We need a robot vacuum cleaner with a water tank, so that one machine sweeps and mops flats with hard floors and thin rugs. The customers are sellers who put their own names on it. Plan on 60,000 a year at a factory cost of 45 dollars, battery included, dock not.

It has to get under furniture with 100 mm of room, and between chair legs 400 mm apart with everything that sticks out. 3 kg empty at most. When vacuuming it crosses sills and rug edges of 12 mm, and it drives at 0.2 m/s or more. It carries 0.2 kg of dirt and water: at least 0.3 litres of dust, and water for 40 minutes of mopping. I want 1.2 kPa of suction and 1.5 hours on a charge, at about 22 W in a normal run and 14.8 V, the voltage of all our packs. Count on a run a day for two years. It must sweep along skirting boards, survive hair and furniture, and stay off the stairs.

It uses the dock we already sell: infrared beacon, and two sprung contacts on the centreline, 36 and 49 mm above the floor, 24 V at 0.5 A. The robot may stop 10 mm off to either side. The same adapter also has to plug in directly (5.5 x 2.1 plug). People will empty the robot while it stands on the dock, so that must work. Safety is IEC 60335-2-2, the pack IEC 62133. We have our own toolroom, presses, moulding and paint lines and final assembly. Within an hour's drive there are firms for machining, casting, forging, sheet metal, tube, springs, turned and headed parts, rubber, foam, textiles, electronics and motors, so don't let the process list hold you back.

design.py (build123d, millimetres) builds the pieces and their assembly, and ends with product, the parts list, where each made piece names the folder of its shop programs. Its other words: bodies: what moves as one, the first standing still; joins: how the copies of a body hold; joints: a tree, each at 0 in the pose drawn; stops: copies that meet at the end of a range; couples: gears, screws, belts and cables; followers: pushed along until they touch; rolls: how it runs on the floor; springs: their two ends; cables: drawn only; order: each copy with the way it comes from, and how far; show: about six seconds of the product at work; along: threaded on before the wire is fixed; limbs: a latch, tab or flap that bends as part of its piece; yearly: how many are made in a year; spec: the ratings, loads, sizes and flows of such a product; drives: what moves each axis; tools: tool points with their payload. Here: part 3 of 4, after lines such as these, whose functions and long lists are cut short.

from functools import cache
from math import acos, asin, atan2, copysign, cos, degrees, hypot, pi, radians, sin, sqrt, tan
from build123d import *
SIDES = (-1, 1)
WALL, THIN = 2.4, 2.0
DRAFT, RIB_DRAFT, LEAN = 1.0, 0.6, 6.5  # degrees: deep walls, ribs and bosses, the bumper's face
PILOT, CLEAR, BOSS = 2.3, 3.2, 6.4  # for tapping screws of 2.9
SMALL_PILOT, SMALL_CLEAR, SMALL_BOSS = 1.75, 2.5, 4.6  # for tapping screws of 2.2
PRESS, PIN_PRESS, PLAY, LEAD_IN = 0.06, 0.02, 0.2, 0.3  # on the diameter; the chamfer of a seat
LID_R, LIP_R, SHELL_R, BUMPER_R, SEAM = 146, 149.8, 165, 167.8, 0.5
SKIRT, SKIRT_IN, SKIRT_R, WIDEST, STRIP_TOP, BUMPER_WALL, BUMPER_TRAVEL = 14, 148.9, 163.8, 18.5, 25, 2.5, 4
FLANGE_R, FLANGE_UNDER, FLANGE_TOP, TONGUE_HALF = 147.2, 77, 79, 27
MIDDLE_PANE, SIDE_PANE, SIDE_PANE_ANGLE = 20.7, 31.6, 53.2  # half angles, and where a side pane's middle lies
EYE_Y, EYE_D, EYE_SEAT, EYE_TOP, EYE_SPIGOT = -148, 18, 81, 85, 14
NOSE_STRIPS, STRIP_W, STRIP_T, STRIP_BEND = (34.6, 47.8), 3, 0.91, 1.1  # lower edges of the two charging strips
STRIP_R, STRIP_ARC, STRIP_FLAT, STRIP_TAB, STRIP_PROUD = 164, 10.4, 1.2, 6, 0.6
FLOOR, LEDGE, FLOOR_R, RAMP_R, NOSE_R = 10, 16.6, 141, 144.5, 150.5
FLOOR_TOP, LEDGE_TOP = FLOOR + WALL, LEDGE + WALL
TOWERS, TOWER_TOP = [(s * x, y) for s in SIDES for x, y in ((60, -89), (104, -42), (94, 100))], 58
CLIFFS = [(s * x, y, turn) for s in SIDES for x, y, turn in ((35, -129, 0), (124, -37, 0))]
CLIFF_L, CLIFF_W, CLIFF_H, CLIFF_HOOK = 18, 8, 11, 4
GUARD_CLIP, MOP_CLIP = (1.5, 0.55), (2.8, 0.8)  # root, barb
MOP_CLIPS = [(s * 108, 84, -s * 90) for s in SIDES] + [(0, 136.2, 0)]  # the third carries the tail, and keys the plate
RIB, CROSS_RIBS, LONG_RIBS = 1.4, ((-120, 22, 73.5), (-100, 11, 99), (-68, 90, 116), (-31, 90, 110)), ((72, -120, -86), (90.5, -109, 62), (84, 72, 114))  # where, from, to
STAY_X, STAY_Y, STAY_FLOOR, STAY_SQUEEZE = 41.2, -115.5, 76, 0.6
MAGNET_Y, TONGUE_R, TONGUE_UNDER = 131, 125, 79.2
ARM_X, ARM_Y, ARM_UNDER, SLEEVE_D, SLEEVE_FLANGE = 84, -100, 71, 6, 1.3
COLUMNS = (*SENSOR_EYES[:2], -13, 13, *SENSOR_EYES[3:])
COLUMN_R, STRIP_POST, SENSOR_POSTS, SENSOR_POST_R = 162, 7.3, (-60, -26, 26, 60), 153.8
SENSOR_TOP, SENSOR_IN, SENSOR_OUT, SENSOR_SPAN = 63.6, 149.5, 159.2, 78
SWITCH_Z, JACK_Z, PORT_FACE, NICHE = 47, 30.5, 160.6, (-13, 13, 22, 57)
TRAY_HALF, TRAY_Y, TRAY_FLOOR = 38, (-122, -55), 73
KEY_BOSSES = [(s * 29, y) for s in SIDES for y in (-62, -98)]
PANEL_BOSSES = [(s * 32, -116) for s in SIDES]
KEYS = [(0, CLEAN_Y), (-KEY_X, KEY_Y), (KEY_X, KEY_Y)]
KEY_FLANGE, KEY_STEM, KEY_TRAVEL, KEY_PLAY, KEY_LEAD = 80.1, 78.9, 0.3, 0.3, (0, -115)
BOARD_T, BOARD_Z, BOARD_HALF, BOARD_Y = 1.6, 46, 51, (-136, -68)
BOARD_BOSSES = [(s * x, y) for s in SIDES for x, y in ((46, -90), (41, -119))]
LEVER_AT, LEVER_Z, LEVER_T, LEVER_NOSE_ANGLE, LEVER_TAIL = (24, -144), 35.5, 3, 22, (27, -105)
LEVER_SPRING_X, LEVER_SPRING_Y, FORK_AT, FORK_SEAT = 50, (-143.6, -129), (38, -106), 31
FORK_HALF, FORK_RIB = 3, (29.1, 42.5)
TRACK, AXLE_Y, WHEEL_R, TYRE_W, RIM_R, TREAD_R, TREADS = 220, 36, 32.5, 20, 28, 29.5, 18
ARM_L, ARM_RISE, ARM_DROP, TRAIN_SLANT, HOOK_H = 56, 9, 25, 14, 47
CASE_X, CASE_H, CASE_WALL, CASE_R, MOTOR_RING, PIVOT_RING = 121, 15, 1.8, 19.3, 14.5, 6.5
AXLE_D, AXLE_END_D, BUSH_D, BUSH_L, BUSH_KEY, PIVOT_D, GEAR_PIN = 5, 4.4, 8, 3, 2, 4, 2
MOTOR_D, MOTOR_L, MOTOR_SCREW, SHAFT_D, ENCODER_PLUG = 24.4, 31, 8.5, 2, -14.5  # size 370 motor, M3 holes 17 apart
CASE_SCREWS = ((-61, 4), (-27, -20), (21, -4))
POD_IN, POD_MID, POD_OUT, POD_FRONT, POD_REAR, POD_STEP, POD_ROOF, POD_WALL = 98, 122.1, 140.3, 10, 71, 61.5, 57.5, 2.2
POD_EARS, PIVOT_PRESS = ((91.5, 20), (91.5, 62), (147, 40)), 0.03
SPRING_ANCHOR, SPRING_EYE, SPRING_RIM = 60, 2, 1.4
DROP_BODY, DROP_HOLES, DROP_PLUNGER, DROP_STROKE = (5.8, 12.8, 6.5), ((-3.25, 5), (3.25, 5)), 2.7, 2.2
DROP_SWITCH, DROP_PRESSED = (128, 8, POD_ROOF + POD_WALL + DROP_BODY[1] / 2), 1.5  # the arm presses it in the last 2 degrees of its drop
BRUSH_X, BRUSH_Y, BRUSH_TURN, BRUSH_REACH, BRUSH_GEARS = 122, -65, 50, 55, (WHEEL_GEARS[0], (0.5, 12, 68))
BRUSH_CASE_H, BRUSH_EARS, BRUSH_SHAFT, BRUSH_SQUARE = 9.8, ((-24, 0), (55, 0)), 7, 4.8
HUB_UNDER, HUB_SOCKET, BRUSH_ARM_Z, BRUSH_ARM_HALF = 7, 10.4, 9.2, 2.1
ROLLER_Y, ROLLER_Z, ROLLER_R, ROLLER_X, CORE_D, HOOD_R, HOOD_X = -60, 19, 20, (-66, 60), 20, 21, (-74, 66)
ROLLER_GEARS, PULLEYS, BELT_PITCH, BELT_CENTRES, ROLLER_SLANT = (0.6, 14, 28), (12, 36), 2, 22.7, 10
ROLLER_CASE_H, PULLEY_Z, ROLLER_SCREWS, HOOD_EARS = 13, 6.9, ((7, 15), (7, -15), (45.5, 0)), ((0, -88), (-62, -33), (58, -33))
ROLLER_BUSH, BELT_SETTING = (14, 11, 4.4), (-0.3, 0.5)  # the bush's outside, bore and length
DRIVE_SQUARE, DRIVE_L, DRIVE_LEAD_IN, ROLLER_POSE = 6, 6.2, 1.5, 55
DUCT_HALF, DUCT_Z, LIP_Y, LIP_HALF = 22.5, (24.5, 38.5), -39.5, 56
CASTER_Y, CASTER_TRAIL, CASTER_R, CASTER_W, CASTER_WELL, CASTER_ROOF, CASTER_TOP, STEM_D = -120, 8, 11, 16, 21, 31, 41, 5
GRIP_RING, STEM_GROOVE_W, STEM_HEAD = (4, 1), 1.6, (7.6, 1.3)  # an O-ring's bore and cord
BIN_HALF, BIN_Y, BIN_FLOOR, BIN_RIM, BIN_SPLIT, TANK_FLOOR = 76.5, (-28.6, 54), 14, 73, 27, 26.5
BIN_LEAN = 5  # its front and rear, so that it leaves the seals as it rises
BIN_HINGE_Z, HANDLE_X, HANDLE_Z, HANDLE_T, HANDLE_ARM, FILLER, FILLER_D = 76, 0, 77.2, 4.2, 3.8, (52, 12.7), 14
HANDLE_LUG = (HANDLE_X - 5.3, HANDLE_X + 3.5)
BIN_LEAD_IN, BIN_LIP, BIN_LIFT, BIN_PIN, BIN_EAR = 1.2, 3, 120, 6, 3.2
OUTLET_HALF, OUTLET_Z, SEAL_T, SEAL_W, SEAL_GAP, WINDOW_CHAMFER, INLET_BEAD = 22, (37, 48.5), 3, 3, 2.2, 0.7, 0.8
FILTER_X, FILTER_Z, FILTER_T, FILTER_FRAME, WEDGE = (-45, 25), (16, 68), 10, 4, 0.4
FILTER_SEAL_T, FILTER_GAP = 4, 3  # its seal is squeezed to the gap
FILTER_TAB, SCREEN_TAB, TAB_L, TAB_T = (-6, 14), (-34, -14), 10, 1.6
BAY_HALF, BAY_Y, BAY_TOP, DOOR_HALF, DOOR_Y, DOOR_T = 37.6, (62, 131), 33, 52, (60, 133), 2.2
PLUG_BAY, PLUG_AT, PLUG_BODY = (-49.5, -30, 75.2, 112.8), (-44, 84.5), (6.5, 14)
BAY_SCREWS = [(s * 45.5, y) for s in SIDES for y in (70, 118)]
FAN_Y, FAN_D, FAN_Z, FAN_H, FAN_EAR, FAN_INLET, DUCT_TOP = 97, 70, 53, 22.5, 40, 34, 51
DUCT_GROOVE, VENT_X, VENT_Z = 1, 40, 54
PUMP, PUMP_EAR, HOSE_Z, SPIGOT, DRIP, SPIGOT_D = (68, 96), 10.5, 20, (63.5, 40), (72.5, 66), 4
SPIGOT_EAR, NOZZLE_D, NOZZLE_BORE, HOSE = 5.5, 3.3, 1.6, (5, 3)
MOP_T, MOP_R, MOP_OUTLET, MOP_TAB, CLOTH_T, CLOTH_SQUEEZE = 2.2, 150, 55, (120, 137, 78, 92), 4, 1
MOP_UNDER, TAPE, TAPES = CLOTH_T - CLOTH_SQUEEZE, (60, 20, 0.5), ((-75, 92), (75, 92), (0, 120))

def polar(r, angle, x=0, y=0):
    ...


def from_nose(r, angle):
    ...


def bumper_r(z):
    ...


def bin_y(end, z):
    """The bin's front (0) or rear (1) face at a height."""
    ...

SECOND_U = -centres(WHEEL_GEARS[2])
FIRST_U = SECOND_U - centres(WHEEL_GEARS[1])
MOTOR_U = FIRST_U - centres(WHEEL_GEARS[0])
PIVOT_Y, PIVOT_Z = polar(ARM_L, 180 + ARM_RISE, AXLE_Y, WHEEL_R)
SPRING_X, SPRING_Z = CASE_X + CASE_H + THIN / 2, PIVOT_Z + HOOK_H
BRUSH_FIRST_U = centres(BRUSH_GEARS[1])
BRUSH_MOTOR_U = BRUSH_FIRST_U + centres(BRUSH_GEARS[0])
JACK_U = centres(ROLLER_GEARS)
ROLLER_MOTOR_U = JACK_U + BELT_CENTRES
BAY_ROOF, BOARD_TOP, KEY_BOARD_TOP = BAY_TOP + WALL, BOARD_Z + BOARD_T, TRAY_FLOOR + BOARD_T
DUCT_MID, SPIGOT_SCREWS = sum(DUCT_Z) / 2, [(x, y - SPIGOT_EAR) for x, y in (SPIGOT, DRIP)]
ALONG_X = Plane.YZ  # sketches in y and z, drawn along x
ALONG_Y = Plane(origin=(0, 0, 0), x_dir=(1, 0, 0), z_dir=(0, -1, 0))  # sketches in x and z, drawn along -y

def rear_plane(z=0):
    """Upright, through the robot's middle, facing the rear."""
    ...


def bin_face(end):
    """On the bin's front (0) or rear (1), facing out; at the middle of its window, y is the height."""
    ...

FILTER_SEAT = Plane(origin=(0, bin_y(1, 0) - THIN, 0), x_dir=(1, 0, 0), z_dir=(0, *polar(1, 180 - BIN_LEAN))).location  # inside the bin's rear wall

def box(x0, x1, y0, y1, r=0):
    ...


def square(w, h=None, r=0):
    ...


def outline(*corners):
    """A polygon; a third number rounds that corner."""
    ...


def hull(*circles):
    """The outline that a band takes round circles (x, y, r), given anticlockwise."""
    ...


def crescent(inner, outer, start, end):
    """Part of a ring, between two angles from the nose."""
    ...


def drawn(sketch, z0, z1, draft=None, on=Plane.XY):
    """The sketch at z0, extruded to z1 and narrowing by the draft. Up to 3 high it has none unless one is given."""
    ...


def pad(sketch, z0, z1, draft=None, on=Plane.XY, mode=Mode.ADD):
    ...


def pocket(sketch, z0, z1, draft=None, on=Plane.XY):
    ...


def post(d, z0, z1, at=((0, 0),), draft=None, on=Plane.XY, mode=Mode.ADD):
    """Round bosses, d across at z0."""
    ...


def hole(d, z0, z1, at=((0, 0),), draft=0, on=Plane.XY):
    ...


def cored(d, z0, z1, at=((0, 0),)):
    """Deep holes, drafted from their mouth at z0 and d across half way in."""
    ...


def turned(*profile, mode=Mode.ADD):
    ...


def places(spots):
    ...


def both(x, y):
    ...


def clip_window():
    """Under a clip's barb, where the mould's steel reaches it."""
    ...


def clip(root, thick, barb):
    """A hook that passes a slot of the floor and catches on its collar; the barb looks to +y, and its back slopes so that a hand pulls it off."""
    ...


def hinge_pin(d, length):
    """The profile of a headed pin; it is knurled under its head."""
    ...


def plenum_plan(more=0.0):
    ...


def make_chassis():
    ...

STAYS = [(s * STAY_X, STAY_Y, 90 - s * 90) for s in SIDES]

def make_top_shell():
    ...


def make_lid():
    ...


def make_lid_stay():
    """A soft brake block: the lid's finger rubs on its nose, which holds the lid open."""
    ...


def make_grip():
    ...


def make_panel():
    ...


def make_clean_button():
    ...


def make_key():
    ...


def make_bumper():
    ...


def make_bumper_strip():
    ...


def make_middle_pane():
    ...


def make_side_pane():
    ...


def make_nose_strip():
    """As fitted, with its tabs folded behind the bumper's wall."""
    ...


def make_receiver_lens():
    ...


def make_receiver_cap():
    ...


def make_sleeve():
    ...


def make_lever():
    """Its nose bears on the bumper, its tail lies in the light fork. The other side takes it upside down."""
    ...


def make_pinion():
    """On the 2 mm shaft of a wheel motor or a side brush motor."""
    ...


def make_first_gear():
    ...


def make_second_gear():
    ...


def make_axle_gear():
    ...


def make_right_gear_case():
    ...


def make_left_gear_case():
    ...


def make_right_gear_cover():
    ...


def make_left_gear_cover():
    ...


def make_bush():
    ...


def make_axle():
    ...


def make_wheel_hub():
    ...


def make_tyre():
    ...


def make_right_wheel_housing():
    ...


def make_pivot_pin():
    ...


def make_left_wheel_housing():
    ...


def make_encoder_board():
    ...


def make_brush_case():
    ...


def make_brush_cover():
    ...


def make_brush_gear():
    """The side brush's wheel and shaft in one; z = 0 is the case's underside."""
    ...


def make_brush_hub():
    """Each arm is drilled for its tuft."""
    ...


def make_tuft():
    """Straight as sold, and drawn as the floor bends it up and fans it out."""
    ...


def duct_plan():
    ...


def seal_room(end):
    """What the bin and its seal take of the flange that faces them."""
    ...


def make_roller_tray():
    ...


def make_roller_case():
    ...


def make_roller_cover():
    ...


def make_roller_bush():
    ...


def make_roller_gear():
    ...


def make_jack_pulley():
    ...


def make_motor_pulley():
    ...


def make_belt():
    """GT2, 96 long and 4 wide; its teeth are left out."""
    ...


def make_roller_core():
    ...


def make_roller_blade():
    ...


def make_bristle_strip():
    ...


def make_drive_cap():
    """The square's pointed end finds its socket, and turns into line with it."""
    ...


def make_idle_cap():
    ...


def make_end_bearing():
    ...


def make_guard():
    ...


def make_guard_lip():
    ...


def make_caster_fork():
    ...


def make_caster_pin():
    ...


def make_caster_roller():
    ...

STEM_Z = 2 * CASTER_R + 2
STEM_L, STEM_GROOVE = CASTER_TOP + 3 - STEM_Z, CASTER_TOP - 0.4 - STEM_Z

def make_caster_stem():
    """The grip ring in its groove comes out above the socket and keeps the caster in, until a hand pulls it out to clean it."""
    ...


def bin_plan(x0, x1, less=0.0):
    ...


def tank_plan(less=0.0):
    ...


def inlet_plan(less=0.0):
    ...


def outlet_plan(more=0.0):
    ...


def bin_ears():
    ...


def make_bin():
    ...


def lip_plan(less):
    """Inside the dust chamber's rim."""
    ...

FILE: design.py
def make_bin_lid():
    (_, front), (rear, _) = bin_ears()
    top = BIN_RIM + THIN
    with BuildPart() as p:
        pad(box(-BIN_HALF + 4.2, BIN_SPLIT + 0.8, *BIN_Y, 2), BIN_RIM, top)
        pad(box(-BIN_HALF, -BIN_HALF + 6, front + 0.2, rear - 0.2), BIN_RIM, top)
        for y in BIN_Y:  # it passes the handle's lugs
            pocket(box(HANDLE_LUG[0] - 0.5, HANDLE_LUG[1] + 0.5, y - THIN - 0.3, y + THIN + 0.3), BIN_RIM, top)
        pad(lip_plan(SEAL_GAP), BIN_RIM, BIN_RIM - BIN_LIP)
        pocket(lip_plan(SEAL_GAP + 1.4), BIN_RIM, BIN_RIM - BIN_LIP)
        _, y, z = (FILTER_SEAT * Pos(0, FILTER_Z[1] + 0.3, FILTER_GAP + FILTER_T / 2)).position
        pad(box(FILTER_X[0] + 10, FILTER_X[1] - 10, y - RIB / 2, y + RIB / 2), BIN_RIM, z)  # keeps the filter down
        pad(box(BIN_SPLIT - 6, BIN_SPLIT - 4.4, FILLER[1] - 14, FILLER[1] + 14), top, top + 5)  # finger grip
        for y in (front + 0.2, rear - 5.2):
            pad(hull((-BIN_HALF, BIN_HINGE_Z, 2.4), (-BIN_HALF + 2.8, BIN_RIM + 1, 0.9)), -y - 5, -y, 0, ALONG_Y)
        hole(GEAR_PIN + PLAY, -BIN_Y[1], -BIN_Y[0], [(-BIN_HALF, BIN_HINGE_Z)], on=ALONG_Y)
    return p.part


def make_bin_seal():
    """Round the lid's lip. The bin's wall squeezes it by a quarter or more, which also holds the lid shut."""
    with BuildPart() as p:
        pad(lip_plan(SEAL_GAP - SEAL_T), 0, BIN_LIP)
        pocket(lip_plan(SEAL_GAP), 0, BIN_LIP)
    return p.part


def make_bin_pin():
    with BuildPart() as p:
        turned(*hinge_pin(GEAR_PIN, BIN_PIN))
    return p.part


def handle_ends():
    """The outer faces of its arms."""
    return [y + way * (HANDLE_ARM + PLAY) for y, way in zip(BIN_Y, SIDES)]


def make_tank_top():
    top = BIN_RIM + THIN
    with BuildPart() as p:
        pad(bin_plan(BIN_SPLIT + 1, BIN_HALF), BIN_RIM, top)
        pad(tank_plan(0.1), BIN_RIM, BIN_RIM - 2)  # the tongue of the weld
        pocket(tank_plan(1.5), BIN_RIM, BIN_RIM - 2)
        hole(FILLER_D, BIN_RIM, top, [FILLER])
    return p.part


def make_handle():
    """A bail that turns over the middle of the bin, and folds onto the tank."""
    (front, rear), half = handle_ends(), HANDLE_T / 2
    with BuildPart() as p:
        with BuildSketch() as bail:
            add(outline((HANDLE_X - 3, front), (BIN_HALF - 3, front, 12), (BIN_HALF - 3, rear, 12), (HANDLE_X - 3, rear)))
            add(outline((HANDLE_X - 4, front + HANDLE_ARM), (BIN_HALF - 10, front + HANDLE_ARM, 6), (BIN_HALF - 10, rear - HANDLE_ARM, 6), (HANDLE_X - 4, rear - HANDLE_ARM)), mode=Mode.SUBTRACT)
        for way in SIDES:
            pad(bail.sketch, HANDLE_Z, HANDLE_Z + way * half)
        pad(hull((HANDLE_X, HANDLE_Z, half), (BIN_HALF + 5, HANDLE_Z, half)), -rear - 1, -front + 1, 0, ALONG_Y, Mode.INTERSECT)
        hole(GEAR_PIN - PIN_PRESS, -rear, -front, [(HANDLE_X, HANDLE_Z)], on=ALONG_Y)
    return p.part


def make_tank_plug():
    r = FILLER_D / 2
    with BuildPart() as p:  # the pinhole lets air in; the bead catches under the tank's top
        turned((0.65, 0), (0.65, 1.6), (r + 3, 1.6, 0.6), (r + 3, 0), (r + 0.35, 0), (r + 0.35, -THIN - 0.2), (r + 0.8, -THIN - 0.6), (r + 0.8, -THIN - 1), (r - 0.6, -5), (r - 1.8, -5), (r - 2, 0))
        pad(hull((-r, 0, 4), (-r - 8, 0, 3)), 0, 1.6)
    return p.part


def make_tank_valve():
    """As the spigot holds its lips open."""
    with BuildPart() as p:
        r = SPIGOT_D / 2 - 0.1
        turned((r + 1.2, -1), (5.5, -1), (5.5, 0), (4.3, 0), (4.3, THIN), (5.2, THIN), (r + 1, 4.5), (r, 4.5), (r, 0.5))
    return p.part


def make_inlet_flap():
    """A soft frame that is buttoned into the bin's inlet by its bead, and the flap that hangs from it by two straps; z = 0 is the bin's outer face."""
    with BuildPart() as p:
        pad(inlet_plan(-0.3), 0, -3.2, 0)
        pad(inlet_plan(-INLET_BEAD), 0, -INLET_BEAD)
        pad(inlet_plan(-1.5), -2.1, -3.2)
        pocket(inlet_plan(1.5), 0, -2.3)
        pocket(inlet_plan(1.5 - WINDOW_CHAMFER), 0, -WINDOW_CHAMFER - 0.2, 45)
        pocket(inlet_plan(1.5), -2.3, -3.2)
        pad(box(-DUCT_HALF + 1, DUCT_HALF - 1, DUCT_Z[0] + 1, DUCT_Z[1] - 1, 2), -2.3, -3.2)
        with Locations(*both(12, DUCT_Z[1] - 1.5)):
            pocket(square(4.5, 3), -2.3, -3.2)
            pad(square(2.5, 4), -2.3, -3.2)
    return p.part


def seal(opening, half, heights):
    """Soft polyurethane foam; the seated bin squeezes it to the gap."""
    with BuildPart() as p:
        pad(box(-half - SEAL_W, half + SEAL_W, heights[0] - SEAL_W, heights[1] + SEAL_W, 3), 0, SEAL_T)
        pocket(opening, 0, SEAL_T)
    return p.part


def make_inlet_seal():
    return seal(duct_plan(), DUCT_HALF, DUCT_Z)


def make_outlet_seal():
    return seal(outlet_plan(), OUTLET_HALF, OUTLET_Z)


def make_screen():
    """Its two rails are wedges that match the slopes of the bin's wall and guides. A finger pulls it out by its tab, and the filter with it."""
    (x0, x1), (z0, z1) = FILTER_X, FILTER_Z
    rise = (z1 - z0) * tan(radians(BIN_LEAN + DRAFT / 2))
    with BuildPart() as p:
        pad(box(x0, x1, z0, z1), 0, THIN)
        with BuildSketch() as slots:
            with Locations(((x0 + x1) / 2, (z0 + z1) / 2)):
                with GridLocations(3.6, 16, 17, 3):
                    Rectangle(2, 14)
        pocket(slots.sketch, 0, THIN)
        pad(box(*SCREEN_TAB, z1 - TAB_T, z1), THIN, THIN + TAB_L)
        pocket(box(FILTER_TAB[0] - PLAY, FILTER_TAB[1] + PLAY, z1 - TAB_T - PLAY, z1), 0, THIN)
        for x in (x0 + 0.5, x1 - 2.5):
            with BuildPart(mode=Mode.ADD):
                pad(box(x, x + 2, z0, z1), THIN, THIN + WEDGE + rise)
                pad(outline((z0, THIN), (z1, THIN), (z1, THIN + WEDGE + rise), (z0, THIN + WEDGE)), x - 1, x + 3, 0, ALONG_X, Mode.INTERSECT)
    return p.part


def filter_window():
    return box(FILTER_X[0] + FILTER_FRAME, FILTER_X[1] - FILTER_FRAME, FILTER_Z[0] + FILTER_FRAME, FILTER_Z[1] - FILTER_FRAME, 1)


def make_filter():
    """Its pull tab passes a notch of the screen, so that it goes in one way round only."""
    with BuildPart() as p:
        pad(box(*FILTER_X, *FILTER_Z), 0, FILTER_T, 0)
        pad(box(*FILTER_TAB, FILTER_Z[1] - TAB_T, FILTER_Z[1]), FILTER_T, FILTER_T + THIN + TAB_L, 0)
        folds = [(FILTER_X[0] + FILTER_FRAME - 0.2 + 4.8 * k, 1 + (FILTER_T - 2.6) * (k % 2)) for k in range(14)]
        pocket(filter_window(), 0, FILTER_T, 0)
        pad(outline(*folds, *[(x, z + 0.6) for x, z in reversed(folds)]), -FILTER_Z[1] + 1, -FILTER_Z[0] - 1, 0, ALONG_Y)
    return p.part


def make_filter_seal():
    with BuildPart() as p:
        pad(box(*FILTER_X, *FILTER_Z, 1), 0, FILTER_SEAL_T, 0)
        pocket(filter_window(), 0, FILTER_SEAL_T, 0)
    return p.part


def plenum():
    return drawn(plenum_plan(), BAY_ROOF, DUCT_TOP - POD_WALL)[0]


def make_duct_seal():
    """The fan duct squeezes it from 1.5 to the depth of its groove."""
    with BuildPart() as p:
        pad(plenum_plan(3), 0, 1.5)
        pocket(plenum_plan(), 0, 1.5)
    return p.part


def duct_mouth():
    return drawn(outlet_plan(), -bin_y(1, BAY_ROOF), -BAY_Y[0] - 4, RIB_DRAFT, ALONG_Y)


def make_fan_duct():
    back = bin_y(1, OUTLET_Z[1] + SEAL_W) + SEAL_GAP + WALL
    with BuildPart() as p:
        pad(box(-OUTLET_HALF - 4.2, OUTLET_HALF + 4.2, back - 1, FAN_Y + 27.2, 6), BAY_ROOF, DUCT_TOP)
        for z in (OUTLET_Z[1] + SEAL_W, OUTLET_Z[0] - SEAL_W):
            pad(box(-OUTLET_HALF - SEAL_W, OUTLET_HALF + SEAL_W, bin_y(1, BAY_ROOF), back), BAY_ROOF, z, DRAFT)
        add(seal_room(1), mode=Mode.SUBTRACT)
        for x, y in BAY_SCREWS[:2] + [(-FAN_EAR, FAN_Y)]:
            pad(hull((x, y, 3.8), (-x, y, 3.8)), BAY_ROOF, BAY_ROOF + WALL)
        post(BOSS + 0.4, BAY_ROOF, FAN_Z, both(FAN_EAR, FAN_Y))
        cored(PILOT, FAN_Z, BAY_ROOF + 1.5, both(FAN_EAR, FAN_Y))
        hole(CLEAR, BAY_ROOF, BAY_ROOF + WALL, BAY_SCREWS)
        add(plenum(), mode=Mode.SUBTRACT)
        hole(FAN_INLET, DUCT_TOP - POD_WALL, DUCT_TOP, [(0, FAN_Y)])
        add(duct_mouth(), mode=Mode.SUBTRACT)
    return p.part


def make_fan_mount():
    """The blower is screwed onto the duct's bosses, and squeezes this ring by a third."""
    return make_ring(50, FAN_INLET, SEAL_T)


def make_exhaust_foam():
    """Coarse and open-celled. It bows with the wall that it is stuck on, and is drawn flat."""
    with BuildPart() as p:
        pad(square(48, 26, 1), 0, 6, 0)
    return p.part


def make_battery_door():
    with BuildPart() as p:
        pad(box(-DOOR_HALF, DOOR_HALF, *DOOR_Y, 12), FLOOR, FLOOR + DOOR_T)
        with Locations((-22, 0), (22, 0)):
            pad(box(-0.7, 0.7, BAY_Y[0] + 2, BAY_Y[1] - 2), FLOOR + DOOR_T, FLOOR + DOOR_T + 1)
        hole(SMALL_CLEAR, FLOOR, FLOOR + DOOR_T, BAY_SCREWS)
    return p.part


def nozzles(root, tip, at):
    """Barbed for a hose of 3 x 5."""
    post(NOZZLE_D, root, tip, at, 0, ALONG_Y)
    post(NOZZLE_D + 0.6, tip - copysign(2.4, tip - root), tip, at, 7, ALONG_Y)


def make_spigot():
    """An elbow for the water: up into the tank's valve, or, turned over, down through the floor."""
    with BuildPart() as p:
        r, half = SPIGOT_D / 2, HOSE_Z - LEDGE_TOP
        turned((0, -7.8), (r - 0.3, -7.8), (r, -7.3), (r, 11.4), (r - 0.3, 12), (0, 12))
        nozzles(0, -10, [(0, 0)])
        pad(hull((0, -0.5, 1.2), (0, -SPIGOT_EAR, 2.7)), -half, half)
        hole(SMALL_CLEAR, -half, half, [(0, -SPIGOT_EAR)])
        hole(2, 12, -1)
        hole(NOZZLE_BORE, -10, 0, on=ALONG_Y)
    return p.part


def mop_plan(less=0.0):
    with BuildSketch() as s:
        edge = ((90 - less, DRIP[1] - 5 + less), (97 - less, 73 + less), (140, 73 + less), (140, 160))
        add(outline(*edge, *[(-x, y) for x, y in reversed(edge)]))
        Circle(MOP_R - less, mode=Mode.INTERSECT)
        fillet([v for v in s.vertices() if abs(v.X) > 120], 6 - less)
    return s.sketch


def make_mop_plate():
    top = MOP_UNDER + MOP_T
    with BuildPart() as p:
        pad(mop_plan(), MOP_UNDER, top + 2.6, DRAFT)
        x0, x1, y0, y1 = MOP_TAB
        for side in SIDES:  # pull tabs, beside the clips
            pad(box(side * x0, side * x1, y0, y1, 4), MOP_UNDER, top)
        pocket(mop_plan(1.6), top + 2.6, top, DRAFT)
        with Locations(*TAPES):  # recesses for the tape
            pad(square(TAPE[0] + 3, TAPE[1] + 3, 1), top, top + 2 * TAPE[2])
            pocket(square(TAPE[0] + 0.6, TAPE[1] + 0.6), MOP_UNDER, MOP_UNDER + 2 * TAPE[2])
        # a gutter takes the water to the middle, and from there to an outlet on each side
        (x, y), spread = DRIP, DRIP[1] + 6.2
        with BuildSketch() as walls:
            for more, mode in ((RIB, Mode.ADD), (0, Mode.SUBTRACT)):
                add(box(-2 - more, x + 4.5 + more, y - 3.3 - more, y + 3.3 + more), mode=mode)
                add(box(-MOP_OUTLET - 2 - more, MOP_OUTLET + 2 + more, spread - 1.5 - more, spread + 1.5 + more), mode=mode)
            add(box(-2, 2, y, spread), mode=Mode.SUBTRACT)
        pad(walls.sketch, top, top + 2.6)
        hole(1.5, MOP_UNDER, top, both(MOP_OUTLET, spread))
        with Locations(*both(60, 112), *both(100, 93), *both(80, 78)):  # pads that bear on the floor pan
            pad(square(8, 1.6), top, FLOOR)
        with BuildPart(mode=Mode.PRIVATE) as hook:
            clip(top, *MOP_CLIP)
        with places(MOP_CLIPS):
            pocket(clip_window(), MOP_UNDER, top)
            add(hook.part)
    return p.part


def make_mop_cloth():
    """Deep-piled microfibre with an overlocked edge. The floor squeezes it by a quarter, and by so much it is drawn into its plate."""
    with BuildPart() as p:
        pad(mop_plan(), 0, CLOTH_T)
    return p.part


# ---------------------------------------------------------------- boards

def make_main_board():
    with BuildPart() as p:
        pad(box(-BOARD_HALF, BOARD_HALF, *BOARD_Y, 2), 0, BOARD_T)
        hole(CLEAR, 0, BOARD_T, BOARD_BOSSES)
    return p.part


KEY_BOARD = (-34, 34, -108, -57.5)


def make_key_board():
    with BuildPart() as p:
        pad(box(*KEY_BOARD, 4), 0, BOARD_T)
        hole(2.7, 0, BOARD_T, KEY_BOSSES)
    return p.part


def make_sensor_board():
    """It hangs parts down."""
    with BuildPart() as p:
        pad(crescent(SENSOR_IN, SENSOR_OUT, -SENSOR_SPAN, SENSOR_SPAN), 0, BOARD_T)
        hole(2.7, 0, BOARD_T, [from_nose(SENSOR_POST_R, a) for a in SENSOR_POSTS])
    return p.part

# ---------------------------------------------------------------- bought parts

@cache
def make_screw(d, length, machine=False):
    head, high = (5.6, 2.4) if machine else (1.9 * d, 0.83 * d)
    tip = ((0.38 * d, -length), (d / 2, 0.12 * d - length)) if machine else ((0.1 * d, -length), (d / 2, 0.8 * d - length))
    with BuildPart() as p:
        turned((0, -length), *tip, (d / 2, 0), (head / 2, 0), (head / 2, 0.55 * high), (0.32 * head, high), (0, high))
        for turn in (0, 90):
            pocket(Rot(0, 0, turn) * square(0.9 * d, 0.2 * d), high, 0.45 * high)
    return p.part


@cache
def make_pin(d, length):
    with BuildPart() as p:
        turned((0, 0), (0.4 * d, 0), (d / 2, 0.1 * d), (d / 2, length - 0.1 * d), (0.4 * d, length), (0, length))
    return p.part


@cache
def make_ring(outer, bore, length):
    """Washers, magnets, hoses, and coil springs at their fitted length."""
    with BuildPart() as p:
        post(outer, 0, length, draft=0)
        if bore:
            hole(bore, 0, length)
    return p.part


def make_motor_can(d, length):
    """The front face lies on z = 0, with two M3 holes."""
    with BuildPart() as p:
        turned((1.05, 1.5), (3.2, 1.5), (3.2, 0), (d / 2, 0, 0.8), (d / 2, -length), (3, -length), (3, -length - 1), (1.05, -length - 1),
               (1.05, 2 - length), (d / 2 - 3.5, 2 - length), (d / 2 - 3.5, -3.5), (1.05, -3.5))
        hole(3, 0, -3.5, [(0, s * MOTOR_SCREW) for s in SIDES])
    return p.part


def make_motor_rotor(d, length, shaft, tail=1.0):
    r, core = SHAFT_D / 2, d / 2 - 4
    with BuildPart() as p:
        turned((0, shaft), (r, shaft), (r, -3.6), (core, -3.6), (core, 2.1 - length), (r, 2.1 - length), (r, -length - tail), (0, -length - tail))
    return p.part


def make_blower_case():
    r = FAN_D / 2
    with BuildPart() as p:
        post(FAN_D, 0, FAN_H - 6.5, draft=0)
        post(38, FAN_H - 6.5, FAN_H, draft=0)
        pad(box(8, r - 1, 0, r + 4), 0, 14, 0)
        pad(hull((-FAN_EAR, 0, 4.5), (FAN_EAR, 0, 4.5)), 0, THIN)
        hole(FAN_D - 3, 1.5, FAN_H - 8)
        pocket(box(9.5, r - 2.5, 0, r + 4), 1.5, 12.5, 0)
        hole(FAN_INLET - 2, 0, 1.5)
        hole(3.1, FAN_H - 8, FAN_H - 1)
        hole(CLEAR, 0, THIN, both(FAN_EAR, 0))
    return p.part


def make_impeller():
    with BuildPart() as p:
        post(54, 12, 13.5)
        post(3, 6, FAN_H - 1.1, draft=0)
        post(9, 13.5, FAN_H - 8.1)
        with PolarLocations(0, 9):
            pad(outline((12, 0), (20, 7), (22, 15), (21, 15.2), (19.1, 7.6), (11.4, 0.8)), 2.5, 12, 0)
    return p.part


def make_pump():
    """A peristaltic pump on an N20 gear motor, which keeps its tube pinched shut when it stands; the origin lies between its ears, at the nozzles' height."""
    with BuildPart() as p:
        pad(box(-7.2, 7.2, -8, 8, 1.5), -5, 9, 0)
        pad(box(-6, 6, -3, 7, 3), -8, -23, 0, ALONG_Y)
        pad(hull((-PUMP_EAR, 0, 3.4), (PUMP_EAR, 0, 3.4)), LEDGE_TOP - HOSE_Z, LEDGE_TOP - HOSE_Z + WALL)
        hole(CLEAR, -2, 3, both(PUMP_EAR, 0))
        ports = [(x - PUMP[0], 0) for x, _ in (SPIGOT, DRIP)]
        nozzles(8, 14, ports)
        hole(NOZZLE_BORE, 14, 2, ports, on=ALONG_Y)
        pocket(box(-5.5, 5.5, -3, 3), -2, 2, 0)
    return p.part


def make_battery():
    """Four 18650 cells side by side in a sleeve."""
    with BuildPart() as p:
        pad(square(74, 19.4, 9), -33.5, 33.5, 0, ALONG_Y)
    return p.part


def make_cliff_sensor():
    with BuildPart() as p:
        pad(square(CLIFF_L, CLIFF_W), 0, CLIFF_H, 0)
        post(3.4, 0, -1.5, both(4, 0))
    return p.part


def make_light_fork():
    """The origin lies in its screw hole; the slot opens toward -x, and the beam crosses it 2 to 2.5 inside its tips."""
    with BuildPart() as p:
        pad(box(-13, 3.5, -FORK_HALF, FORK_HALF), 0, THIN)
        pad(box(-13, -4.5, -FORK_HALF, FORK_HALF), THIN, 11.5, 0)
        pocket(box(-14, -7, -4, 4), LEVER_Z - FORK_SEAT - 1, LEVER_Z + LEVER_T - FORK_SEAT + 1, 0)
        hole(CLEAR, 0, THIN)
    return p.part


def make_drop_switch():
    thick, long, high = DROP_BODY
    with BuildPart() as p:
        pad(square(thick, long), 0, high, 0)
        hole(2.1, 0, 1.5 + DROP_STROKE)
        hole(2, -thick, thick, DROP_HOLES, on=ALONG_X)
        with Locations((0, -5), (0, 0), (0, 5)):
            pad(square(0.9, 0.5), high, high + 3.5, 0)
    return p.part


def make_drop_plunger():
    tip, end = -DROP_PLUNGER, 1.5
    with BuildPart() as p:
        turned((0, tip), (0.6, tip), (1, tip + 0.5), (1, end), (0, end))
    return p.part


def make_battery_socket():
    """Its flange lies under the bay's roof at z = 0, and two barbs catch above it."""
    wide, long = PLUG_BODY
    with BuildPart() as p:
        pad(square(wide, long), -4, 8, 0)
        pad(square(wide + 2, long + 2), -1, 0)
        for side in SIDES:
            pad(outline((side * long / 2, WALL + 0.1), (side * (long / 2 + 0.6), WALL + 0.1), (side * long / 2, 7)), -1.5, 1.5, 0, ALONG_X)
        pocket(square(wide - 2, long - 2), -4, 3, 0)
    return p.part


def make_battery_plug():
    wide, long = PLUG_BODY
    with BuildPart() as p:
        pad(square(wide, long), -9.5, -4, 0)
        pad(square(wide - 2 + PRESS, long - 2 + PRESS), -4, 2.5, 0)
    return p.part


def make_tact_switch():
    with BuildPart() as p:
        pad(square(6), 0, 3.4, 0)
        hole(3.2, 3.4, 2 - KEY_TRAVEL)
    return p.part


def make_tact_plunger():
    with BuildPart() as p:
        post(3.1, 2, KEY_STEM - KEY_BOARD_TOP)
    return p.part


def make_receiver():
    with BuildPart() as p:
        turned((0, -1), (2.5, -1), (2.5, 5, 2), (0, 5))
    return p.part


def make_rocker():
    with BuildPart() as p:
        pad(square(19, 12.7), -11, 0, 0)
        pad(square(21, 15), 0, 2)
        pad(outline((-8.3, 2), (8.3, 2), (8.3, 5.1), (-8.3, 3)), -5, 5, 0, ALONG_Y)
        with Locations((-3.5, 0), (3.5, 0)):
            pad(square(0.8, 4.8), -11, -17.1, 0)
    return p.part


def make_jack():
    with BuildPart() as p:
        turned((0, -13), (3.25, -13), (3.25, -8), (4, -8), (4, 0), (5, 0), (5, 2), (2.85, 2), (2.85, -7), (1, -7), (1, 0), (0, 0))
    return p.part


def make_jack_nut():
    with BuildPart() as p:
        with BuildSketch():
            RegularPolygon(6.5, 6, major_radius=False)
            Circle(4, mode=Mode.SUBTRACT)
        extrude(amount=4)
    return p.part


def make_grip_ring():
    bore, cord = GRIP_RING
    with BuildPart() as p:
        Torus((bore + cord) / 2, cord / 2)
    return p.part


def make_tape():
    """One half of the hook-and-loop tape."""
    with BuildPart() as p:
        pad(square(*TAPE[:2]), 0, TAPE[2])
    return p.part


# ---------------------------------------------------------------- places

FLIP = Rot(180, 0, 0)
HAND = {-1: "left", 1: "right"}  # as seen from the front
ARM = {s: Plane(origin=(s * CASE_X, AXLE_Y, WHEEL_R), x_dir=(0, *polar(1, -TRAIN_SLANT)), z_dir=(s, 0, 0)).location for s in SIDES}
BRUSH = {s: Location((s * BRUSH_X, BRUSH_Y, LEDGE_TOP), 90 + s * (90 + BRUSH_TURN)) for s in SIDES}
ROLLER = Plane(origin=(HOOD_X[1], ROLLER_Y, ROLLER_Z), x_dir=(0, *polar(1, 90 - ROLLER_SLANT)), z_dir=(1, 0, 0)).location
CORE = ROLLER * Location((0, 0, ROLLER_X[0] - HOOD_X[1]), ROLLER_POSE)
BIN_FACE = [bin_face(end).location for end in (0, 1)]
REAR_LEAN = degrees(atan2(SHELL_R - WALL - 157.1, 75 - LEDGE_TOP))
VENT_R = SHELL_R - WALL - (VENT_Z - LEDGE_TOP) * tan(radians(REAR_LEAN))
TO_X, TO_Y = Rot(0, 90, 0), Rot(-90, 0, 0)  # they turn a piece's z
SPRING_Y = (PIVOT_Y + SPRING_EYE / 2, SPRING_ANCHOR - SPRING_EYE / 2)  # inside its hooks, where they bear in the eyes
WHEEL_SPRING, LEVER_SPRING = (7, 0.7, SPRING_Y[1] - SPRING_Y[0]), (4.6, 0.35, LEVER_SPRING_Y[1] - LEVER_SPRING_Y[0])  # outside, wire, fitted length
HOSES = [(x, y + 4, PUMP[1] - 9) for x, y in (SPIGOT, DRIP)]
BRUSH_MOTOR = (32, 19.5)  # size 500 motor


def on_arm(side, u, v, z):
    return ARM[side] * Pos(u, side * v, z)


def spot(place):
    return list(place.position)


def make_wheel_spring():
    return make_ring(WHEEL_SPRING[0], WHEEL_SPRING[0] - 2 * WHEEL_SPRING[1], WHEEL_SPRING[2])


def make_lever_spring():
    return make_ring(LEVER_SPRING[0], LEVER_SPRING[0] - 2 * LEVER_SPRING[1], LEVER_SPRING[2])


if __name__ == "__main__":
    side_pane, nose_strip, key, sleeve, lever = make_side_pane(), make_nose_strip(), make_key(), make_sleeve(), make_lever()
    pinion, first_gear, second_gear, axle_gear, bush, axle, tyre = make_pinion(), make_first_gear(), make_second_gear(), make_axle_gear(), make_bush(), make_axle(), make_tyre()
    brush_case, brush_cover, brush_gear, brush_hub, tuft = make_brush_case(), make_brush_cover(), make_brush_gear(), make_brush_hub(), make_tuft()
    motor_can, wheel_rotor, encoder_board = make_motor_can(MOTOR_D, MOTOR_L), make_motor_rotor(MOTOR_D, MOTOR_L, 6.2, 7), make_encoder_board()
    brush_can, brush_rotor = make_motor_can(*BRUSH_MOTOR), make_motor_rotor(*BRUSH_MOTOR, 6)
    blade, bristle_strip, spigot = make_roller_blade(), make_bristle_strip(), make_spigot()
    cliff_sensor, light_fork, drop_switch, tact_switch, tact_plunger = make_cliff_sensor(), make_light_fork(), make_drop_switch(), make_tact_switch(), make_tact_plunger()
    screw, small_screw, short_screw, motor_screw = make_screw(2.9, 9.5), make_screw(2.2, 9.5), make_screw(2.2, 6.5), make_screw(3, 5, True)
    brush_motor_at = {s: BRUSH[s] * Pos(BRUSH_MOTOR_U, 0, BRUSH_CASE_H + THIN) * FLIP for s in SIDES}
    wheel_at = {s: on_arm(s, 0, 0, TRACK / 2 - CASE_X) for s in SIDES}
    brush_at = {s: BRUSH[s] * Pos(0, 0, -LEDGE_TOP) for s in SIDES}
    drop_at = {s: Pos(s * DROP_SWITCH[0], *DROP_SWITCH[1:]) * TO_Y for s in SIDES}
    assembly = Compound(children=[
        Location() * make_chassis(),  # Chassis-1
        Location() * make_top_shell(),  # Top shell-1
        Location() * make_lid(),  # Lid-1
        Location() * make_grip(),  # Lid grip-1
        *[Pos(0, MAGNET_Y, z) * make_ring(6, 0, 2) for z in (TONGUE_UNDER, 77)],  # Magnet
        *[Location((x, y, STAY_FLOOR), turn) * make_lid_stay() for x, y, turn in STAYS],  # Lid stay
        Location() * make_panel(),  # Panel-1
        Pos(*KEYS[0]) * make_clean_button(),  # Clean button-1
        *[Pos(*at) * key for at in KEYS[1:]],  # Key
        Pos(0, 0, TRAY_FLOOR) * make_key_board(),  # Key board-1
        *[Pos(*at, KEY_BOARD_TOP) * tact_switch for at in KEYS],  # Tact switch
        *[Pos(*at, KEY_BOARD_TOP) * tact_plunger for at in KEYS],  # Tact plunger
        *[Pos(*at, TRAY_FLOOR - THIN) * FLIP * small_screw for at in KEY_BOSSES + PANEL_BOSSES],  # Panel screw
        rear_plane(SWITCH_Z).offset(PORT_FACE).location * make_rocker(),  # Power switch-1
        rear_plane(JACK_Z).offset(PORT_FACE).location * make_jack(),  # Charging jack-1
        rear_plane(JACK_Z).offset(PORT_FACE - 5.8).location * make_jack_nut(),  # Jack nut-1
        *[Pos(*at, TOWER_TOP - WALL) * FLIP * make_screw(2.9, 13) for at in TOWERS],  # Shell screw
        Location() * make_bumper(),  # Bumper-1
        Location() * make_bumper_strip(),  # Bumper strip-1
        Location() * make_middle_pane(),  # Middle pane-1
        *[Rot(0, 0, s * SIDE_PANE_ANGLE) * side_pane for s in SIDES],  # Side pane
        *[Pos(0, -bumper_r(z) - STRIP_PROUD, z) * nose_strip for z in NOSE_STRIPS],  # Nose strip
        Pos(0, EYE_Y) * make_receiver_lens(),  # Receiver lens-1
        Pos(0, EYE_Y) * make_receiver_cap(),  # Receiver cap-1
        Pos(0, EYE_Y, FLANGE_UNDER) * make_receiver(),  # Infrared receiver-1
        Pos(0, 0, SENSOR_TOP) * Rot(0, 180, 0) * make_sensor_board(),  # Sensor board-1
        *[Pos(*from_nose(SENSOR_POST_R, a), SENSOR_TOP - BOARD_T) * FLIP * short_screw for a in SENSOR_POSTS],  # Sensor board screw
        *[Pos(*from_nose(COLUMN_R, a), STRIP_TOP - THIN) * FLIP * small_screw for a in COLUMNS],  # Strip screw
        *[Pos(*at, ARM_UNDER - 0.2) * sleeve for at in both(ARM_X, ARM_Y)],  # Sleeve
        *[Pos(*at, ARM_UNDER - 0.2 - SLEEVE_FLANGE) * FLIP * screw for at in both(ARM_X, ARM_Y)],  # Sleeve screw
        *[Pos(s * LEVER_AT[0], LEVER_AT[1], LEVER_Z + LEVER_T / 2) * Rot(0, 90 - s * 90, 0) * lever for s in SIDES],  # Bumper lever
        *[Pos(*at, LEVER_Z + LEVER_T + 0.2) * make_ring(7, 3.2, 0.5) for at in both(*LEVER_AT)],  # Lever washer
        *[Pos(*at, LEVER_Z + LEVER_T + 0.7) * screw for at in both(*LEVER_AT)],  # Lever screw
        *[Pos(*at, LEVER_Z + LEVER_T / 2) * TO_Y * make_lever_spring() for at in both(LEVER_SPRING_X, LEVER_SPRING_Y[0])],  # Lever spring
        *[Location((s * FORK_AT[0], FORK_AT[1], FORK_SEAT), 90 - s * 90) * light_fork for s in SIDES],  # Light fork
        *[Pos(*at, FORK_SEAT + THIN) * screw for at in both(*FORK_AT)],  # Fork screw
        *[Location((x, y, FLOOR_TOP), turn) * cliff_sensor for x, y, turn in CLIFFS],  # Cliff sensor
        Pos(0, 0, BOARD_Z) * make_main_board(),  # Main board-1
        *[Pos(*at, BOARD_TOP) * screw for at in BOARD_BOSSES],  # Board screw
        Location() * make_left_wheel_housing(),  # Left wheel housing-1
        Location() * make_right_wheel_housing(),  # Right wheel housing-1
        ARM[-1] * make_left_gear_case(),  # Left gear case-1
        ARM[1] * make_right_gear_case(),  # Right gear case-1
        ARM[-1] * make_left_gear_cover(),  # Left gear cover-1
        ARM[1] * make_right_gear_cover(),  # Right gear cover-1
        *[on_arm(s, *at, CASE_H + THIN) * small_screw for s in SIDES for at in CASE_SCREWS],  # Gear cover screw
        *[on_arm(s, MOTOR_U, 0, 0) * motor_can for s in SIDES],  # Wheel motor
        *[on_arm(s, MOTOR_U, 0, 0) * wheel_rotor for s in SIDES],  # Wheel rotor
        *[on_arm(s, MOTOR_U, v * MOTOR_SCREW, THIN) * motor_screw for s in SIDES for v in SIDES],  # Wheel motor screw
        *[on_arm(s, MOTOR_U, 0, -MOTOR_L) * FLIP * encoder_board for s in SIDES],  # Encoder board
        *[on_arm(s, MOTOR_U, 0, -MOTOR_L - 6.8) * make_ring(14, SHAFT_D, 2.5) for s in SIDES],  # Encoder magnet
        *[on_arm(s, MOTOR_U, 0, 2.3) * pinion for s in SIDES],  # Pinion
        *[on_arm(s, FIRST_U, 0, 2.8) * first_gear for s in SIDES],  # First gear
        *[on_arm(s, SECOND_U, 0, 6.2) * second_gear for s in SIDES],  # Second gear
        *[on_arm(s, 0, 0, 9.8) * axle_gear for s in SIDES],  # Axle gear
        *[on_arm(s, u, 0, 1) * make_pin(GEAR_PIN, 16) for s in SIDES for u in (FIRST_U, SECOND_U)],  # Gear pin
        *[on_arm(s, 0, 0, z) * bush for s in SIDES for z in (0, CASE_H)],  # Bush
        *[ARM[s] * axle for s in SIDES],  # Axle
        *[wheel_at[s] * make_wheel_hub() for s in SIDES],  # Wheel hub
        *[wheel_at[s] * tyre for s in SIDES],  # Tyre
        *[Pos(s * (POD_IN - POD_WALL), PIVOT_Y, PIVOT_Z) * Rot(0, s * 90, 0) * make_pivot_pin() for s in SIDES],  # Pivot pin
        *[Pos(s * SPRING_X, SPRING_Y[0], SPRING_Z) * TO_Y * make_wheel_spring() for s in SIDES],  # Wheel spring
        *[drop_at[s] * drop_switch for s in SIDES],  # Drop switch
        *[drop_at[s] * make_drop_plunger() for s in SIDES],  # Drop plunger
        *[drop_at[s] * Pos(s * DROP_BODY[0] / 2, *at) * Rot(0, s * 90, 0) * make_screw(1.9, 9.5) for s in SIDES for at in DROP_HOLES],  # Switch screw
        *[Pos(s * x, y, LEDGE_TOP + WALL) * screw for s in SIDES for x, y in POD_EARS],  # Housing screw
        *[BRUSH[s] * brush_case for s in SIDES],  # Brush case
        *[BRUSH[s] * Pos(0, 0, BRUSH_CASE_H) * brush_cover for s in SIDES],  # Brush cover
        *[brush_motor_at[s] * brush_can for s in SIDES],  # Brush motor
        *[brush_motor_at[s] * brush_rotor for s in SIDES],  # Brush rotor
        *[brush_motor_at[s] * Pos(0, v * MOTOR_SCREW, THIN) * motor_screw for s in SIDES for v in SIDES],  # Brush motor screw
        *[brush_motor_at[s] * Pos(0, 0, 2.3) * pinion for s in SIDES],  # Pinion
        *[BRUSH[s] * Pos(BRUSH_FIRST_U, 0, 9.05) * FLIP * first_gear for s in SIDES],  # First gear
        *[BRUSH[s] * Pos(BRUSH_FIRST_U, 0, -0.3) * make_pin(GEAR_PIN, 12) for s in SIDES],  # Brush gear pin
        *[BRUSH[s] * brush_gear for s in SIDES],  # Brush gear
        *[BRUSH[s] * Pos(*at, BRUSH_CASE_H + THIN) * screw for s in SIDES for at in BRUSH_EARS],  # Brush drive screw
        *[brush_at[s] * brush_hub for s in SIDES],  # Brush hub
        *[brush_at[s] * Rot(0, 0, turn) * tuft for s in SIDES for turn in (0, 180)],  # Tuft
        *[brush_at[s] * Pos(0, 0, BRUSH_ARM_Z) * FLIP * short_screw for s in SIDES],  # Brush screw
        Location() * make_roller_tray(),  # Roller tray-1
        ROLLER * make_roller_case(),  # Roller case-1
        ROLLER * Pos(0, 0, ROLLER_CASE_H) * make_roller_cover(),  # Roller cover-1
        *[ROLLER * Pos(*at, ROLLER_CASE_H + THIN) * small_screw for at in ROLLER_SCREWS],  # Roller cover screw
        ROLLER * Pos(ROLLER_MOTOR_U, 0, 0) * motor_can,  # Roller motor-1
        ROLLER * Pos(ROLLER_MOTOR_U, 0, 0) * make_motor_rotor(MOTOR_D, MOTOR_L, 12.6),  # Roller rotor-1
        *[ROLLER * Pos(ROLLER_MOTOR_U, v * MOTOR_SCREW, THIN) * motor_screw for v in SIDES],  # Roller motor screw
        ROLLER * Pos(ROLLER_MOTOR_U, 0, 0) * make_motor_pulley(),  # Motor pulley-1
        ROLLER * Pos(JACK_U, 0, 0) * make_jack_pulley(),  # Jack pulley-1
        ROLLER * Pos(JACK_U, 0, 0.5) * make_pin(GEAR_PIN, 14),  # Jack pin-1
        ROLLER * make_belt(),  # Belt-1
        ROLLER * Pos(0, 0, THIN - ROLLER_BUSH[2]) * make_roller_bush(),  # Roller bush-1
        ROLLER * make_roller_gear(),  # Roller gear-1
        CORE * make_roller_core(),  # Roller core-1
        *[CORE * Rot(0, 0, turn) * blade for turn in (0, 180)],  # Roller blade
        *[CORE * Rot(0, 0, turn) * bristle_strip for turn in (90, 270)],  # Bristle strip
        CORE * Pos(0, 0, ROLLER_X[1] - ROLLER_X[0]) * make_drive_cap(),  # Drive cap-1
        CORE * FLIP * make_idle_cap(),  # Idle cap-1
        Pos(HOOD_X[0] - 4, ROLLER_Y, ROLLER_Z) * TO_X * make_end_bearing(),  # End bearing-1
        *[Pos(*at, ROLLER_Z + WALL) * screw for at in HOOD_EARS],  # Tray screw
        Location() * make_guard(),  # Roller guard-1
        ALONG_Y.offset(-LIP_Y - 1.5).location * make_guard_lip(),  # Guard lip-1
        Pos(0, CASTER_Y) * make_caster_fork(),  # Caster fork-1
        Pos(0, CASTER_Y + CASTER_TRAIL, CASTER_R) * TO_X * make_caster_roller(),  # Caster roller-1
        Pos(-CASTER_W / 2 - 3.2, CASTER_Y + CASTER_TRAIL, CASTER_R) * TO_X * make_caster_pin(),  # Caster pin-1
        Pos(0, CASTER_Y, STEM_Z) * make_caster_stem(),  # Caster stem-1
        Pos(0, CASTER_Y, STEM_Z + STEM_GROOVE + STEM_GROOVE_W - GRIP_RING[1] / 2) * make_grip_ring(),  # Caster clip-1
        Location() * make_bin(),  # Bin-1
        Location() * make_bin_lid(),  # Bin lid-1
        Pos(0, 0, BIN_RIM - BIN_LIP) * make_bin_seal(),  # Bin seal-1
        Location() * make_tank_top(),  # Tank top-1
        Location() * make_handle(),  # Bin handle-1
        *[Pos(-BIN_HALF, bin_ears()[end][end], BIN_HINGE_Z) * Rot(s * 90, 0, 0) * make_bin_pin() for end, s in enumerate(SIDES)],  # Bin pin
        *[Pos(HANDLE_X, handle_ends()[end], HANDLE_Z) * Rot(s * 90, 0, 0) * make_bin_pin() for end, s in enumerate(SIDES)],  # Bin pin
        Pos(*FILLER, BIN_RIM + THIN) * make_tank_plug(),  # Tank plug-1
        Pos(*SPIGOT, TANK_FLOOR) * make_tank_valve(),  # Tank valve-1
        BIN_FACE[0] * make_inlet_flap(),  # Inlet flap-1
        FILTER_SEAT * Pos(0, 0, FILTER_GAP + FILTER_T) * make_screen(),  # Screen-1
        FILTER_SEAT * Pos(0, 0, FILTER_GAP) * make_filter(),  # Filter-1
        FILTER_SEAT * Pos(0, 0, FILTER_GAP - FILTER_SEAL_T) * make_filter_seal(),  # Filter seal-1
        BIN_FACE[0] * Pos(0, 0, SEAL_GAP - SEAL_T) * make_inlet_seal(),  # Inlet seal-1
        BIN_FACE[1] * Pos(0, 0, SEAL_GAP - SEAL_T) * make_outlet_seal(),  # Outlet seal-1
        Pos(0, 0, BAY_ROOF - DUCT_GROOVE) * make_duct_seal(),  # Duct seal-1
        Location() * make_fan_duct(),  # Fan duct-1
        *[Pos(*at, BAY_ROOF + WALL) * screw for at in BAY_SCREWS],  # Duct screw
        Pos(0, FAN_Y, DUCT_TOP) * make_fan_mount(),  # Fan mount-1
        Pos(0, FAN_Y, FAN_Z) * make_blower_case(),  # Blower-1
        Pos(0, FAN_Y, FAN_Z) * make_impeller(),  # Impeller-1
        *[Pos(*at, FAN_Z + THIN) * make_screw(2.9, 13) for at in both(FAN_EAR, FAN_Y)],  # Blower screw
        *[Rot(0, 0, s * degrees(asin(VENT_X / VENT_R))) * Pos(0, VENT_R, VENT_Z) * Rot(90 + REAR_LEAN, 0, 0) * make_exhaust_foam() for s in SIDES],  # Exhaust foam
        Pos(*PUMP, HOSE_Z) * make_pump(),  # Water pump-1
        *[Pos(PUMP[0] + s * PUMP_EAR, PUMP[1], LEDGE_TOP + WALL) * screw for s in SIDES],  # Pump screw
        Pos(*SPIGOT, HOSE_Z) * spigot,  # Spigot-1
        Pos(*DRIP, HOSE_Z) * Rot(0, 180, 0) * spigot,  # Spigot-2
        *[Pos(*at, 2 * HOSE_Z - LEDGE_TOP) * short_screw for at in SPIGOT_SCREWS],  # Spigot screw
        Pos(*HOSES[0][:2], HOSE_Z) * TO_Y * make_ring(*HOSE, HOSES[0][2] - HOSES[0][1]),  # Suction hose-1
        Pos(*HOSES[1][:2], HOSE_Z) * TO_Y * make_ring(*HOSE, HOSES[1][2] - HOSES[1][1]),  # Drip hose-1
        Pos(0, sum(BAY_Y) / 2, FLOOR + DOOR_T + 1 + 9.7) * make_battery(),  # Battery-1
        Pos(*PLUG_AT, BAY_TOP) * make_battery_socket(),  # Battery socket-1
        Pos(*PLUG_AT, BAY_TOP) * make_battery_plug(),  # Battery plug-1
        Location() * make_battery_door(),  # Battery door-1
        *[Pos(*at, FLOOR) * FLIP * small_screw for at in BAY_SCREWS],  # Door screw
        Location() * make_mop_plate(),  # Mop plate-1
        *[Pos(*at, MOP_UNDER + TAPE[2]) * make_tape() for at in TAPES],  # Hook tape
        *[Pos(*at, MOP_UNDER) * make_tape() for at in TAPES],  # Loop tape
        Location() * make_mop_cloth(),  # Mop cloth-1
    ])


# ---------------------------------------------------------------- the product

UP, DOWN, AHEAD, BEHIND = [0, 0, 1], [0, 0, -1], [0, -1, 0], [0, 1, 0]
WHITE, GREY, BLACK, SILVER, NATURAL = "white plastic", "#8c8f94 plastic", "black plastic", "#b4b4b4 paint", "#ece8dc plastic"
POM = "acetal (POM)"
MADE = {
    ("ABS", WHITE): ("Chassis", "Top shell", "Lid grip", "Panel", "Key", "Bumper", "Bumper strip", "Battery door"),
    ("ABS", SILVER): ("Lid", "Clean button"),
    ("ABS", GREY): ("Left gear case", "Right gear case", "Left gear cover", "Right gear cover", "Roller case", "Roller cover", "Roller guard",
                    "Roller core", "Bin handle", "Screen", "Mop plate"),
    ("ABS", BLACK): ("Left wheel housing", "Right wheel housing", "Roller tray", "Fan duct"),
    ("ABS", "clear"): ("Bin", "Bin lid", "Tank top"),
    ("PC", BLACK): ("Middle pane", "Side pane", "Receiver cap"),
    ("PC", "clear"): ("Receiver lens",),
    (POM, NATURAL): ("Sleeve", "Bumper lever", "First gear", "Axle gear", "Jack pulley", "Motor pulley", "Drive cap", "Idle cap", "Spigot"),
    (POM, BLACK): ("Caster fork", "Brush hub", "Brush case", "Brush cover"),
    ("PA6", NATURAL): ("Pinion", "Second gear", "Brush gear", "Roller gear", "End bearing", "Caster roller", "Wheel hub"),
    ("TPE", "black rubber"): ("Tyre", "Lid stay"),
    ("TPE", "#e07820 plastic"): ("Roller blade", "Inlet flap"),
    ("silicone", "#3c8cd2 plastic"): ("Tank plug",),
    ("rubber EPDM", "black rubber"): ("Guard lip",),
    ("foam", "#303030 foam"): ("Inlet seal", "Outlet seal", "Bin seal", "Filter seal", "Duct seal", "Fan mount", "Exhaust foam"),
    ("fabric", "#9fb6c8 fabric"): ("Mop cloth",),
    ("brass C260", "nickel"): ("Nose strip",),
    ("sintered bronze", "bronze"): ("Bush", "Roller bush"),
    ("cold-heading steel C10C", "zinc steel"): ("Axle", "Caster stem", "Pivot pin"),
    ("stainless steel 304", "stainless steel"): ("Wheel spring", "Lever spring", "Caster pin", "Bin pin"),
    ("FR4", "green"): ("Main board", "Key board", "Sensor board", "Encoder board"),
}
STANDARD = {
    "TAPPING 2.9x9.5": ("Sleeve screw", "Lever screw", "Fork screw", "Board screw", "Housing screw", "Tray screw", "Duct screw", "Pump screw", "Brush drive screw"),
    "TAPPING 2.9x13": ("Shell screw", "Blower screw"),
    "TAPPING 2.2x9.5": ("Panel screw", "Strip screw", "Gear cover screw", "Roller cover screw", "Door screw"), "TAPPING 2.2x6.5": ("Sensor board screw", "Brush screw", "Spigot screw"),
    "TAPPING 1.9x9.5": ("Switch screw",),
    "ISO7045 M3x5": ("Wheel motor screw", "Brush motor screw", "Roller motor screw"),  # with a thread-locking patch
    "ISO7089 M3": ("Lever washer",), "ISO4035 M8x1": ("Jack nut",),
    "ISO2338 2x12": ("Brush gear pin",), "ISO2338 2x14": ("Jack pin",), "ISO2338 2x16": ("Gear pin",),
    "ORING 4x1": ("Caster clip",), "MAGNET 6x2": ("Magnet",), "SWITCH rocker": ("Power switch",), "JACK 5.5x2.1": ("Charging jack",),
}
MOTOR_THREADS = [{"male": False, "d": 3, "pitch": 0.5, "from": [0, s * MOTOR_SCREW, 0], "to": [0, s * MOTOR_SCREW, -3.5]} for s in SIDES]
WHEEL_MOTOR, ROLLER_MOTOR = "DC motor 370, 12 V 2 W, 5600 rpm, knurled shaft at both ends", "DC motor 370, 12 V 7 W, 7500 rpm, knurled shaft"
SWEEP_MOTOR = "flat DC motor 500, 12 V 1 W, 4200 rpm, knurled shaft"
BLOWER, TACT = "brushless blower motor 70 mm, 14.8 V 14 W, 15000 rpm, ball bearings, driver and speed signal", "tact switch 6 x 6 x 4.3, 1.6 N"
MICROSWITCH = "subminiature microswitch 12.8 x 5.8 x 6.5, long stroke of 2.2, 0.5 N, 30 V 0.1 A"
MOP_TAPE = "low-profile hook-and-loop tape 60 x 20, self-adhesive hooks and sew-on loops"
UNITS = {  # name: what is bought, material, finish, grams
    "Wheel motor": (WHEEL_MOTOR, "steel", "zinc steel", 34), "Wheel rotor": (WHEEL_MOTOR, "steel", "steel", 17),
    "Brush motor": (SWEEP_MOTOR, "steel", "zinc steel", 30), "Brush rotor": (SWEEP_MOTOR, "steel", "steel", 15),
    "Roller motor": (ROLLER_MOTOR, "steel", "zinc steel", 38), "Roller rotor": (ROLLER_MOTOR, "steel", "steel", 19),
    "Blower": (BLOWER, "PBT", BLACK, 100), "Impeller": (BLOWER, "PBT", NATURAL, 35),
    "Tact switch": (TACT, "PBT", BLACK, 0.2), "Tact plunger": (TACT, "PBT", BLACK, 0.05),
    "Encoder magnet": ("encoder magnet ring 14 x 2.5, 12 poles", "ferrite", BLACK, 1.4),
    "Battery": ("lithium-ion pack 4S1P 18650, 14.8 V 3500 mAh, with protection board and thermistor", "steel", "#2a6fd0 plastic", 207),
    "Battery socket": ("three-way panel socket, 3.96 pitch, 7 A", "PA6", NATURAL, 1.5), "Battery plug": ("three-way cable plug, 3.96 pitch, 7 A", "PA6", NATURAL, 1),
    "Hook tape": (MOP_TAPE, "PA6", WHITE, 0.4), "Loop tape": (MOP_TAPE, "PA6", WHITE, 0.3),
    "Water pump": ("micro peristaltic water pump 5 V 0.6 W, 3 ml/min, shut when it stands", "PP", NATURAL, 16),
    "Cliff sensor": ("infrared reflective sensor module 18 x 8, 3.3 V", "PC", BLACK, 2.5),
    "Light fork": ("slotted photo interrupter 3.3 V, with mounting tab", "PC", BLACK, 1),
    "Drop switch": (MICROSWITCH, "PBT", BLACK, 0.6), "Drop plunger": (MICROSWITCH, "PBT", NATURAL, 0.05),
    "Infrared receiver": ("infrared receiver 38 kHz, 3.3 V", "epoxy", BLACK, 0.3),
    "Belt": ("toothed belt GT2 96 x 4", "rubber", "black rubber", 0.6),
    "Tuft": ("nylon bristle tuft 44 mm in a barbed ferrule", "PA6", BLACK, 0.3), "Bristle strip": ("nylon strip brush 126 x 13", "PA6", BLACK, 2.5),
    "Filter": ("pleated HEPA filter cartridge 70 x 52 x 10, with pull tab", "card", WHITE, 9),
    "Tank valve": ("self-closing silicone slit valve for a 4 mm spigot", "silicone", "#3c8cd2 plastic", 0.4),
    "Suction hose": ("silicone hose 3 x 5", "silicone", "clear", 0.7), "Drip hose": ("silicone hose 3 x 5", "silicone", "clear", 0.3),
}
pieces = {name: {"folder": name.lower().replace(" ", "_"), "material": material, "finish": finish} for (material, finish), names in MADE.items() for name in names}
pieces |= {name: {"bought": standard} for standard, names in STANDARD.items() for name in names}
pieces |= {name: dict(zip(("bought", "material", "finish", "grams"), unit)) for name, unit in UNITS.items()}

for name in ("Wheel motor", "Brush motor", "Roller motor"):
    pieces[name]["threads"] = MOTOR_THREADS
pieces["Nose strip"]["set"] = True


def copies(name, count, first=1):
    return [f"{name}-{k}" for k in range(first, first + count)]
